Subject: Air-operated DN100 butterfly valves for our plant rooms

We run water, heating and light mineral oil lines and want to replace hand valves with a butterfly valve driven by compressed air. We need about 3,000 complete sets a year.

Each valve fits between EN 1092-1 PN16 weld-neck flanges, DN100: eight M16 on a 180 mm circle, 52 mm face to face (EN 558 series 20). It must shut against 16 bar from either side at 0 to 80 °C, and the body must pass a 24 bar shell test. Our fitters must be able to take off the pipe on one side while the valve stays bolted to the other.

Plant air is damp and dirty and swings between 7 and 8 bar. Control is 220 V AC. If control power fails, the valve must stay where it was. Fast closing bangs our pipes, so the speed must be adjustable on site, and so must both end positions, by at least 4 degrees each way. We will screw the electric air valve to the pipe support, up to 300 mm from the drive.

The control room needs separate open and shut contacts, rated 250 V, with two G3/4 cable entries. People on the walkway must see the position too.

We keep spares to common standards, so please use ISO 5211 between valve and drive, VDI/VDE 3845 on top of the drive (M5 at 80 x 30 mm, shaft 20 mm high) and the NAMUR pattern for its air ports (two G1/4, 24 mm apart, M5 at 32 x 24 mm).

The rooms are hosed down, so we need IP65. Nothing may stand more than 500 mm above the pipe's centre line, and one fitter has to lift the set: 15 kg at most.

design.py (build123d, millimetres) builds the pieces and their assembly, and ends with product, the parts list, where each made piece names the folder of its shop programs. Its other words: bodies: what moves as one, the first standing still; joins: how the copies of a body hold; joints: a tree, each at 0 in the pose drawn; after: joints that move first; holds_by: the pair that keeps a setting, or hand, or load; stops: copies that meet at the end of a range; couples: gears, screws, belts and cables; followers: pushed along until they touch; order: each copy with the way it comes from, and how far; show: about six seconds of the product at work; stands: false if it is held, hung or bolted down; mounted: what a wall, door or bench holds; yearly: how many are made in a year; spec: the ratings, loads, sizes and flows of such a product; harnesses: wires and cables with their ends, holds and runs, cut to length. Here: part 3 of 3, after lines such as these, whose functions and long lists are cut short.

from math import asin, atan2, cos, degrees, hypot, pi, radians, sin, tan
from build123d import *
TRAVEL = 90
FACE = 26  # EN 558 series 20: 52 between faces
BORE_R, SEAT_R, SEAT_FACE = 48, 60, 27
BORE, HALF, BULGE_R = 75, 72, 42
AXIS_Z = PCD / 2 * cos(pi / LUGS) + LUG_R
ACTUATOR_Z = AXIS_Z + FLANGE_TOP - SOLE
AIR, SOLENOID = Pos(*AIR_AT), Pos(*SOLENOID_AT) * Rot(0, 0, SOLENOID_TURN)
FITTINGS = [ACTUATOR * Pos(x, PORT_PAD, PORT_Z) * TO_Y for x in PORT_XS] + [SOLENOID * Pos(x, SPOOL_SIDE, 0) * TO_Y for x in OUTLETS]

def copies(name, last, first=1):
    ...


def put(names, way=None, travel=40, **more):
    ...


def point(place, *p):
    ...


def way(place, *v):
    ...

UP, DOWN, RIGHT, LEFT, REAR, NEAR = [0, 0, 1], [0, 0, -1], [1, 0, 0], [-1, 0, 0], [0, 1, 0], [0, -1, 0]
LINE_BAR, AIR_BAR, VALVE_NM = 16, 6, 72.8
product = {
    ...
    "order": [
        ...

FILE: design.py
        {"group": "solenoid", "steps": [
            put(["Solenoid valve-1", *[c for name in ("Pilot", "Pilot plate", "Coil", "Coil nut", "Coil plug", "Plug gland") for c in copies(name, 2)]]),
            put(copies("Pilot screw", 2), way(SOLENOID, 1, 0, 0), 90), put(copies("Pilot screw", 4, 3), way(SOLENOID, -1, 0, 0), 90),
            put(copies("Plug screw", 2) + copies("Silencer", 2), way(SOLENOID, 0, -1, 0), 50),
            put(copies("Fitting O-ring", 4, 3), way(SOLENOID, 0, 1, 0)), *[put([f"Fitting-{k}", f"Release ring-{k}"], way(SOLENOID, 0, 1, 0)) for k in (3, 4)]]},
        put("@solenoid", REAR),  # it lies at the end of its hoses until it is screwed down on site
    ],
    "show": [{"move": {"valve": TRAVEL}, "seconds": 2.5}, {"move": {"valve": TRAVEL}, "seconds": 1}, {"move": {"valve": 0}, "seconds": 2.5}],
    "stands": False,
    "mounted": ["Body-1"],
    "spec": {
        "mates": [["Body-1", "wafer valve 100"], ["Body-1", "PCD 180"], ["Body-1", "F05 valve top"], ["Housing-1", "F07 actuator"], ["Housing-1", "NAMUR pad"],
                  ["Box base-1", "G3/4 port"], ["Solenoid valve-1", "G1/4 port"], ["Air unit-1", "G1/4 port"]],
        "work": [{"drive": "stroke 1", "by": "fluid", "out": "valve", "travel": TRAVEL, "newtons": 1000 * VALVE_NM, "rated": round(2 * AIR_BAR / 10 * pi * BORE ** 2 / 4)}],
        "loads": [{"in": "Body-1", "bar": LINE_BAR}, {"in": "Housing-1", "bar": 8}, {"joint": "valve", "newton_metres": VALVE_NM},
                  {"on": "Disc-1", "newtons": round(LINE_BAR / 10 * pi * BORE_R ** 2), "way": RIGHT, "at": [0, 0, AXIS_Z]}],
        "flows": [{"of": "water", "bar": LINE_BAR, "in": [2 - FACE, 20, AXIS_Z], "out": [FACE - 2, 20, AXIS_Z], "open": {"valve": TRAVEL}, "shut": {"valve": 0}, "bore": 30},
                  *[{"of": "air", "bar": AIR_BAR, "in": point(port, 0, 0, -10), "out": out, "bore": 3} for port, out in (
                      (FITTINGS[0], [24, 0, ACTUATOR_Z - 26]), *((FITTINGS[1], [x, 0, ACTUATOR_Z]) for x in (HALF + 10, -HALF - 10)))]],
        "volts": 220, "watts": 4.5, "ip": 65,  # at most one coil's 4.5 VA; the coils limit the set to IP65, the switch box alone has IP67
    },
}
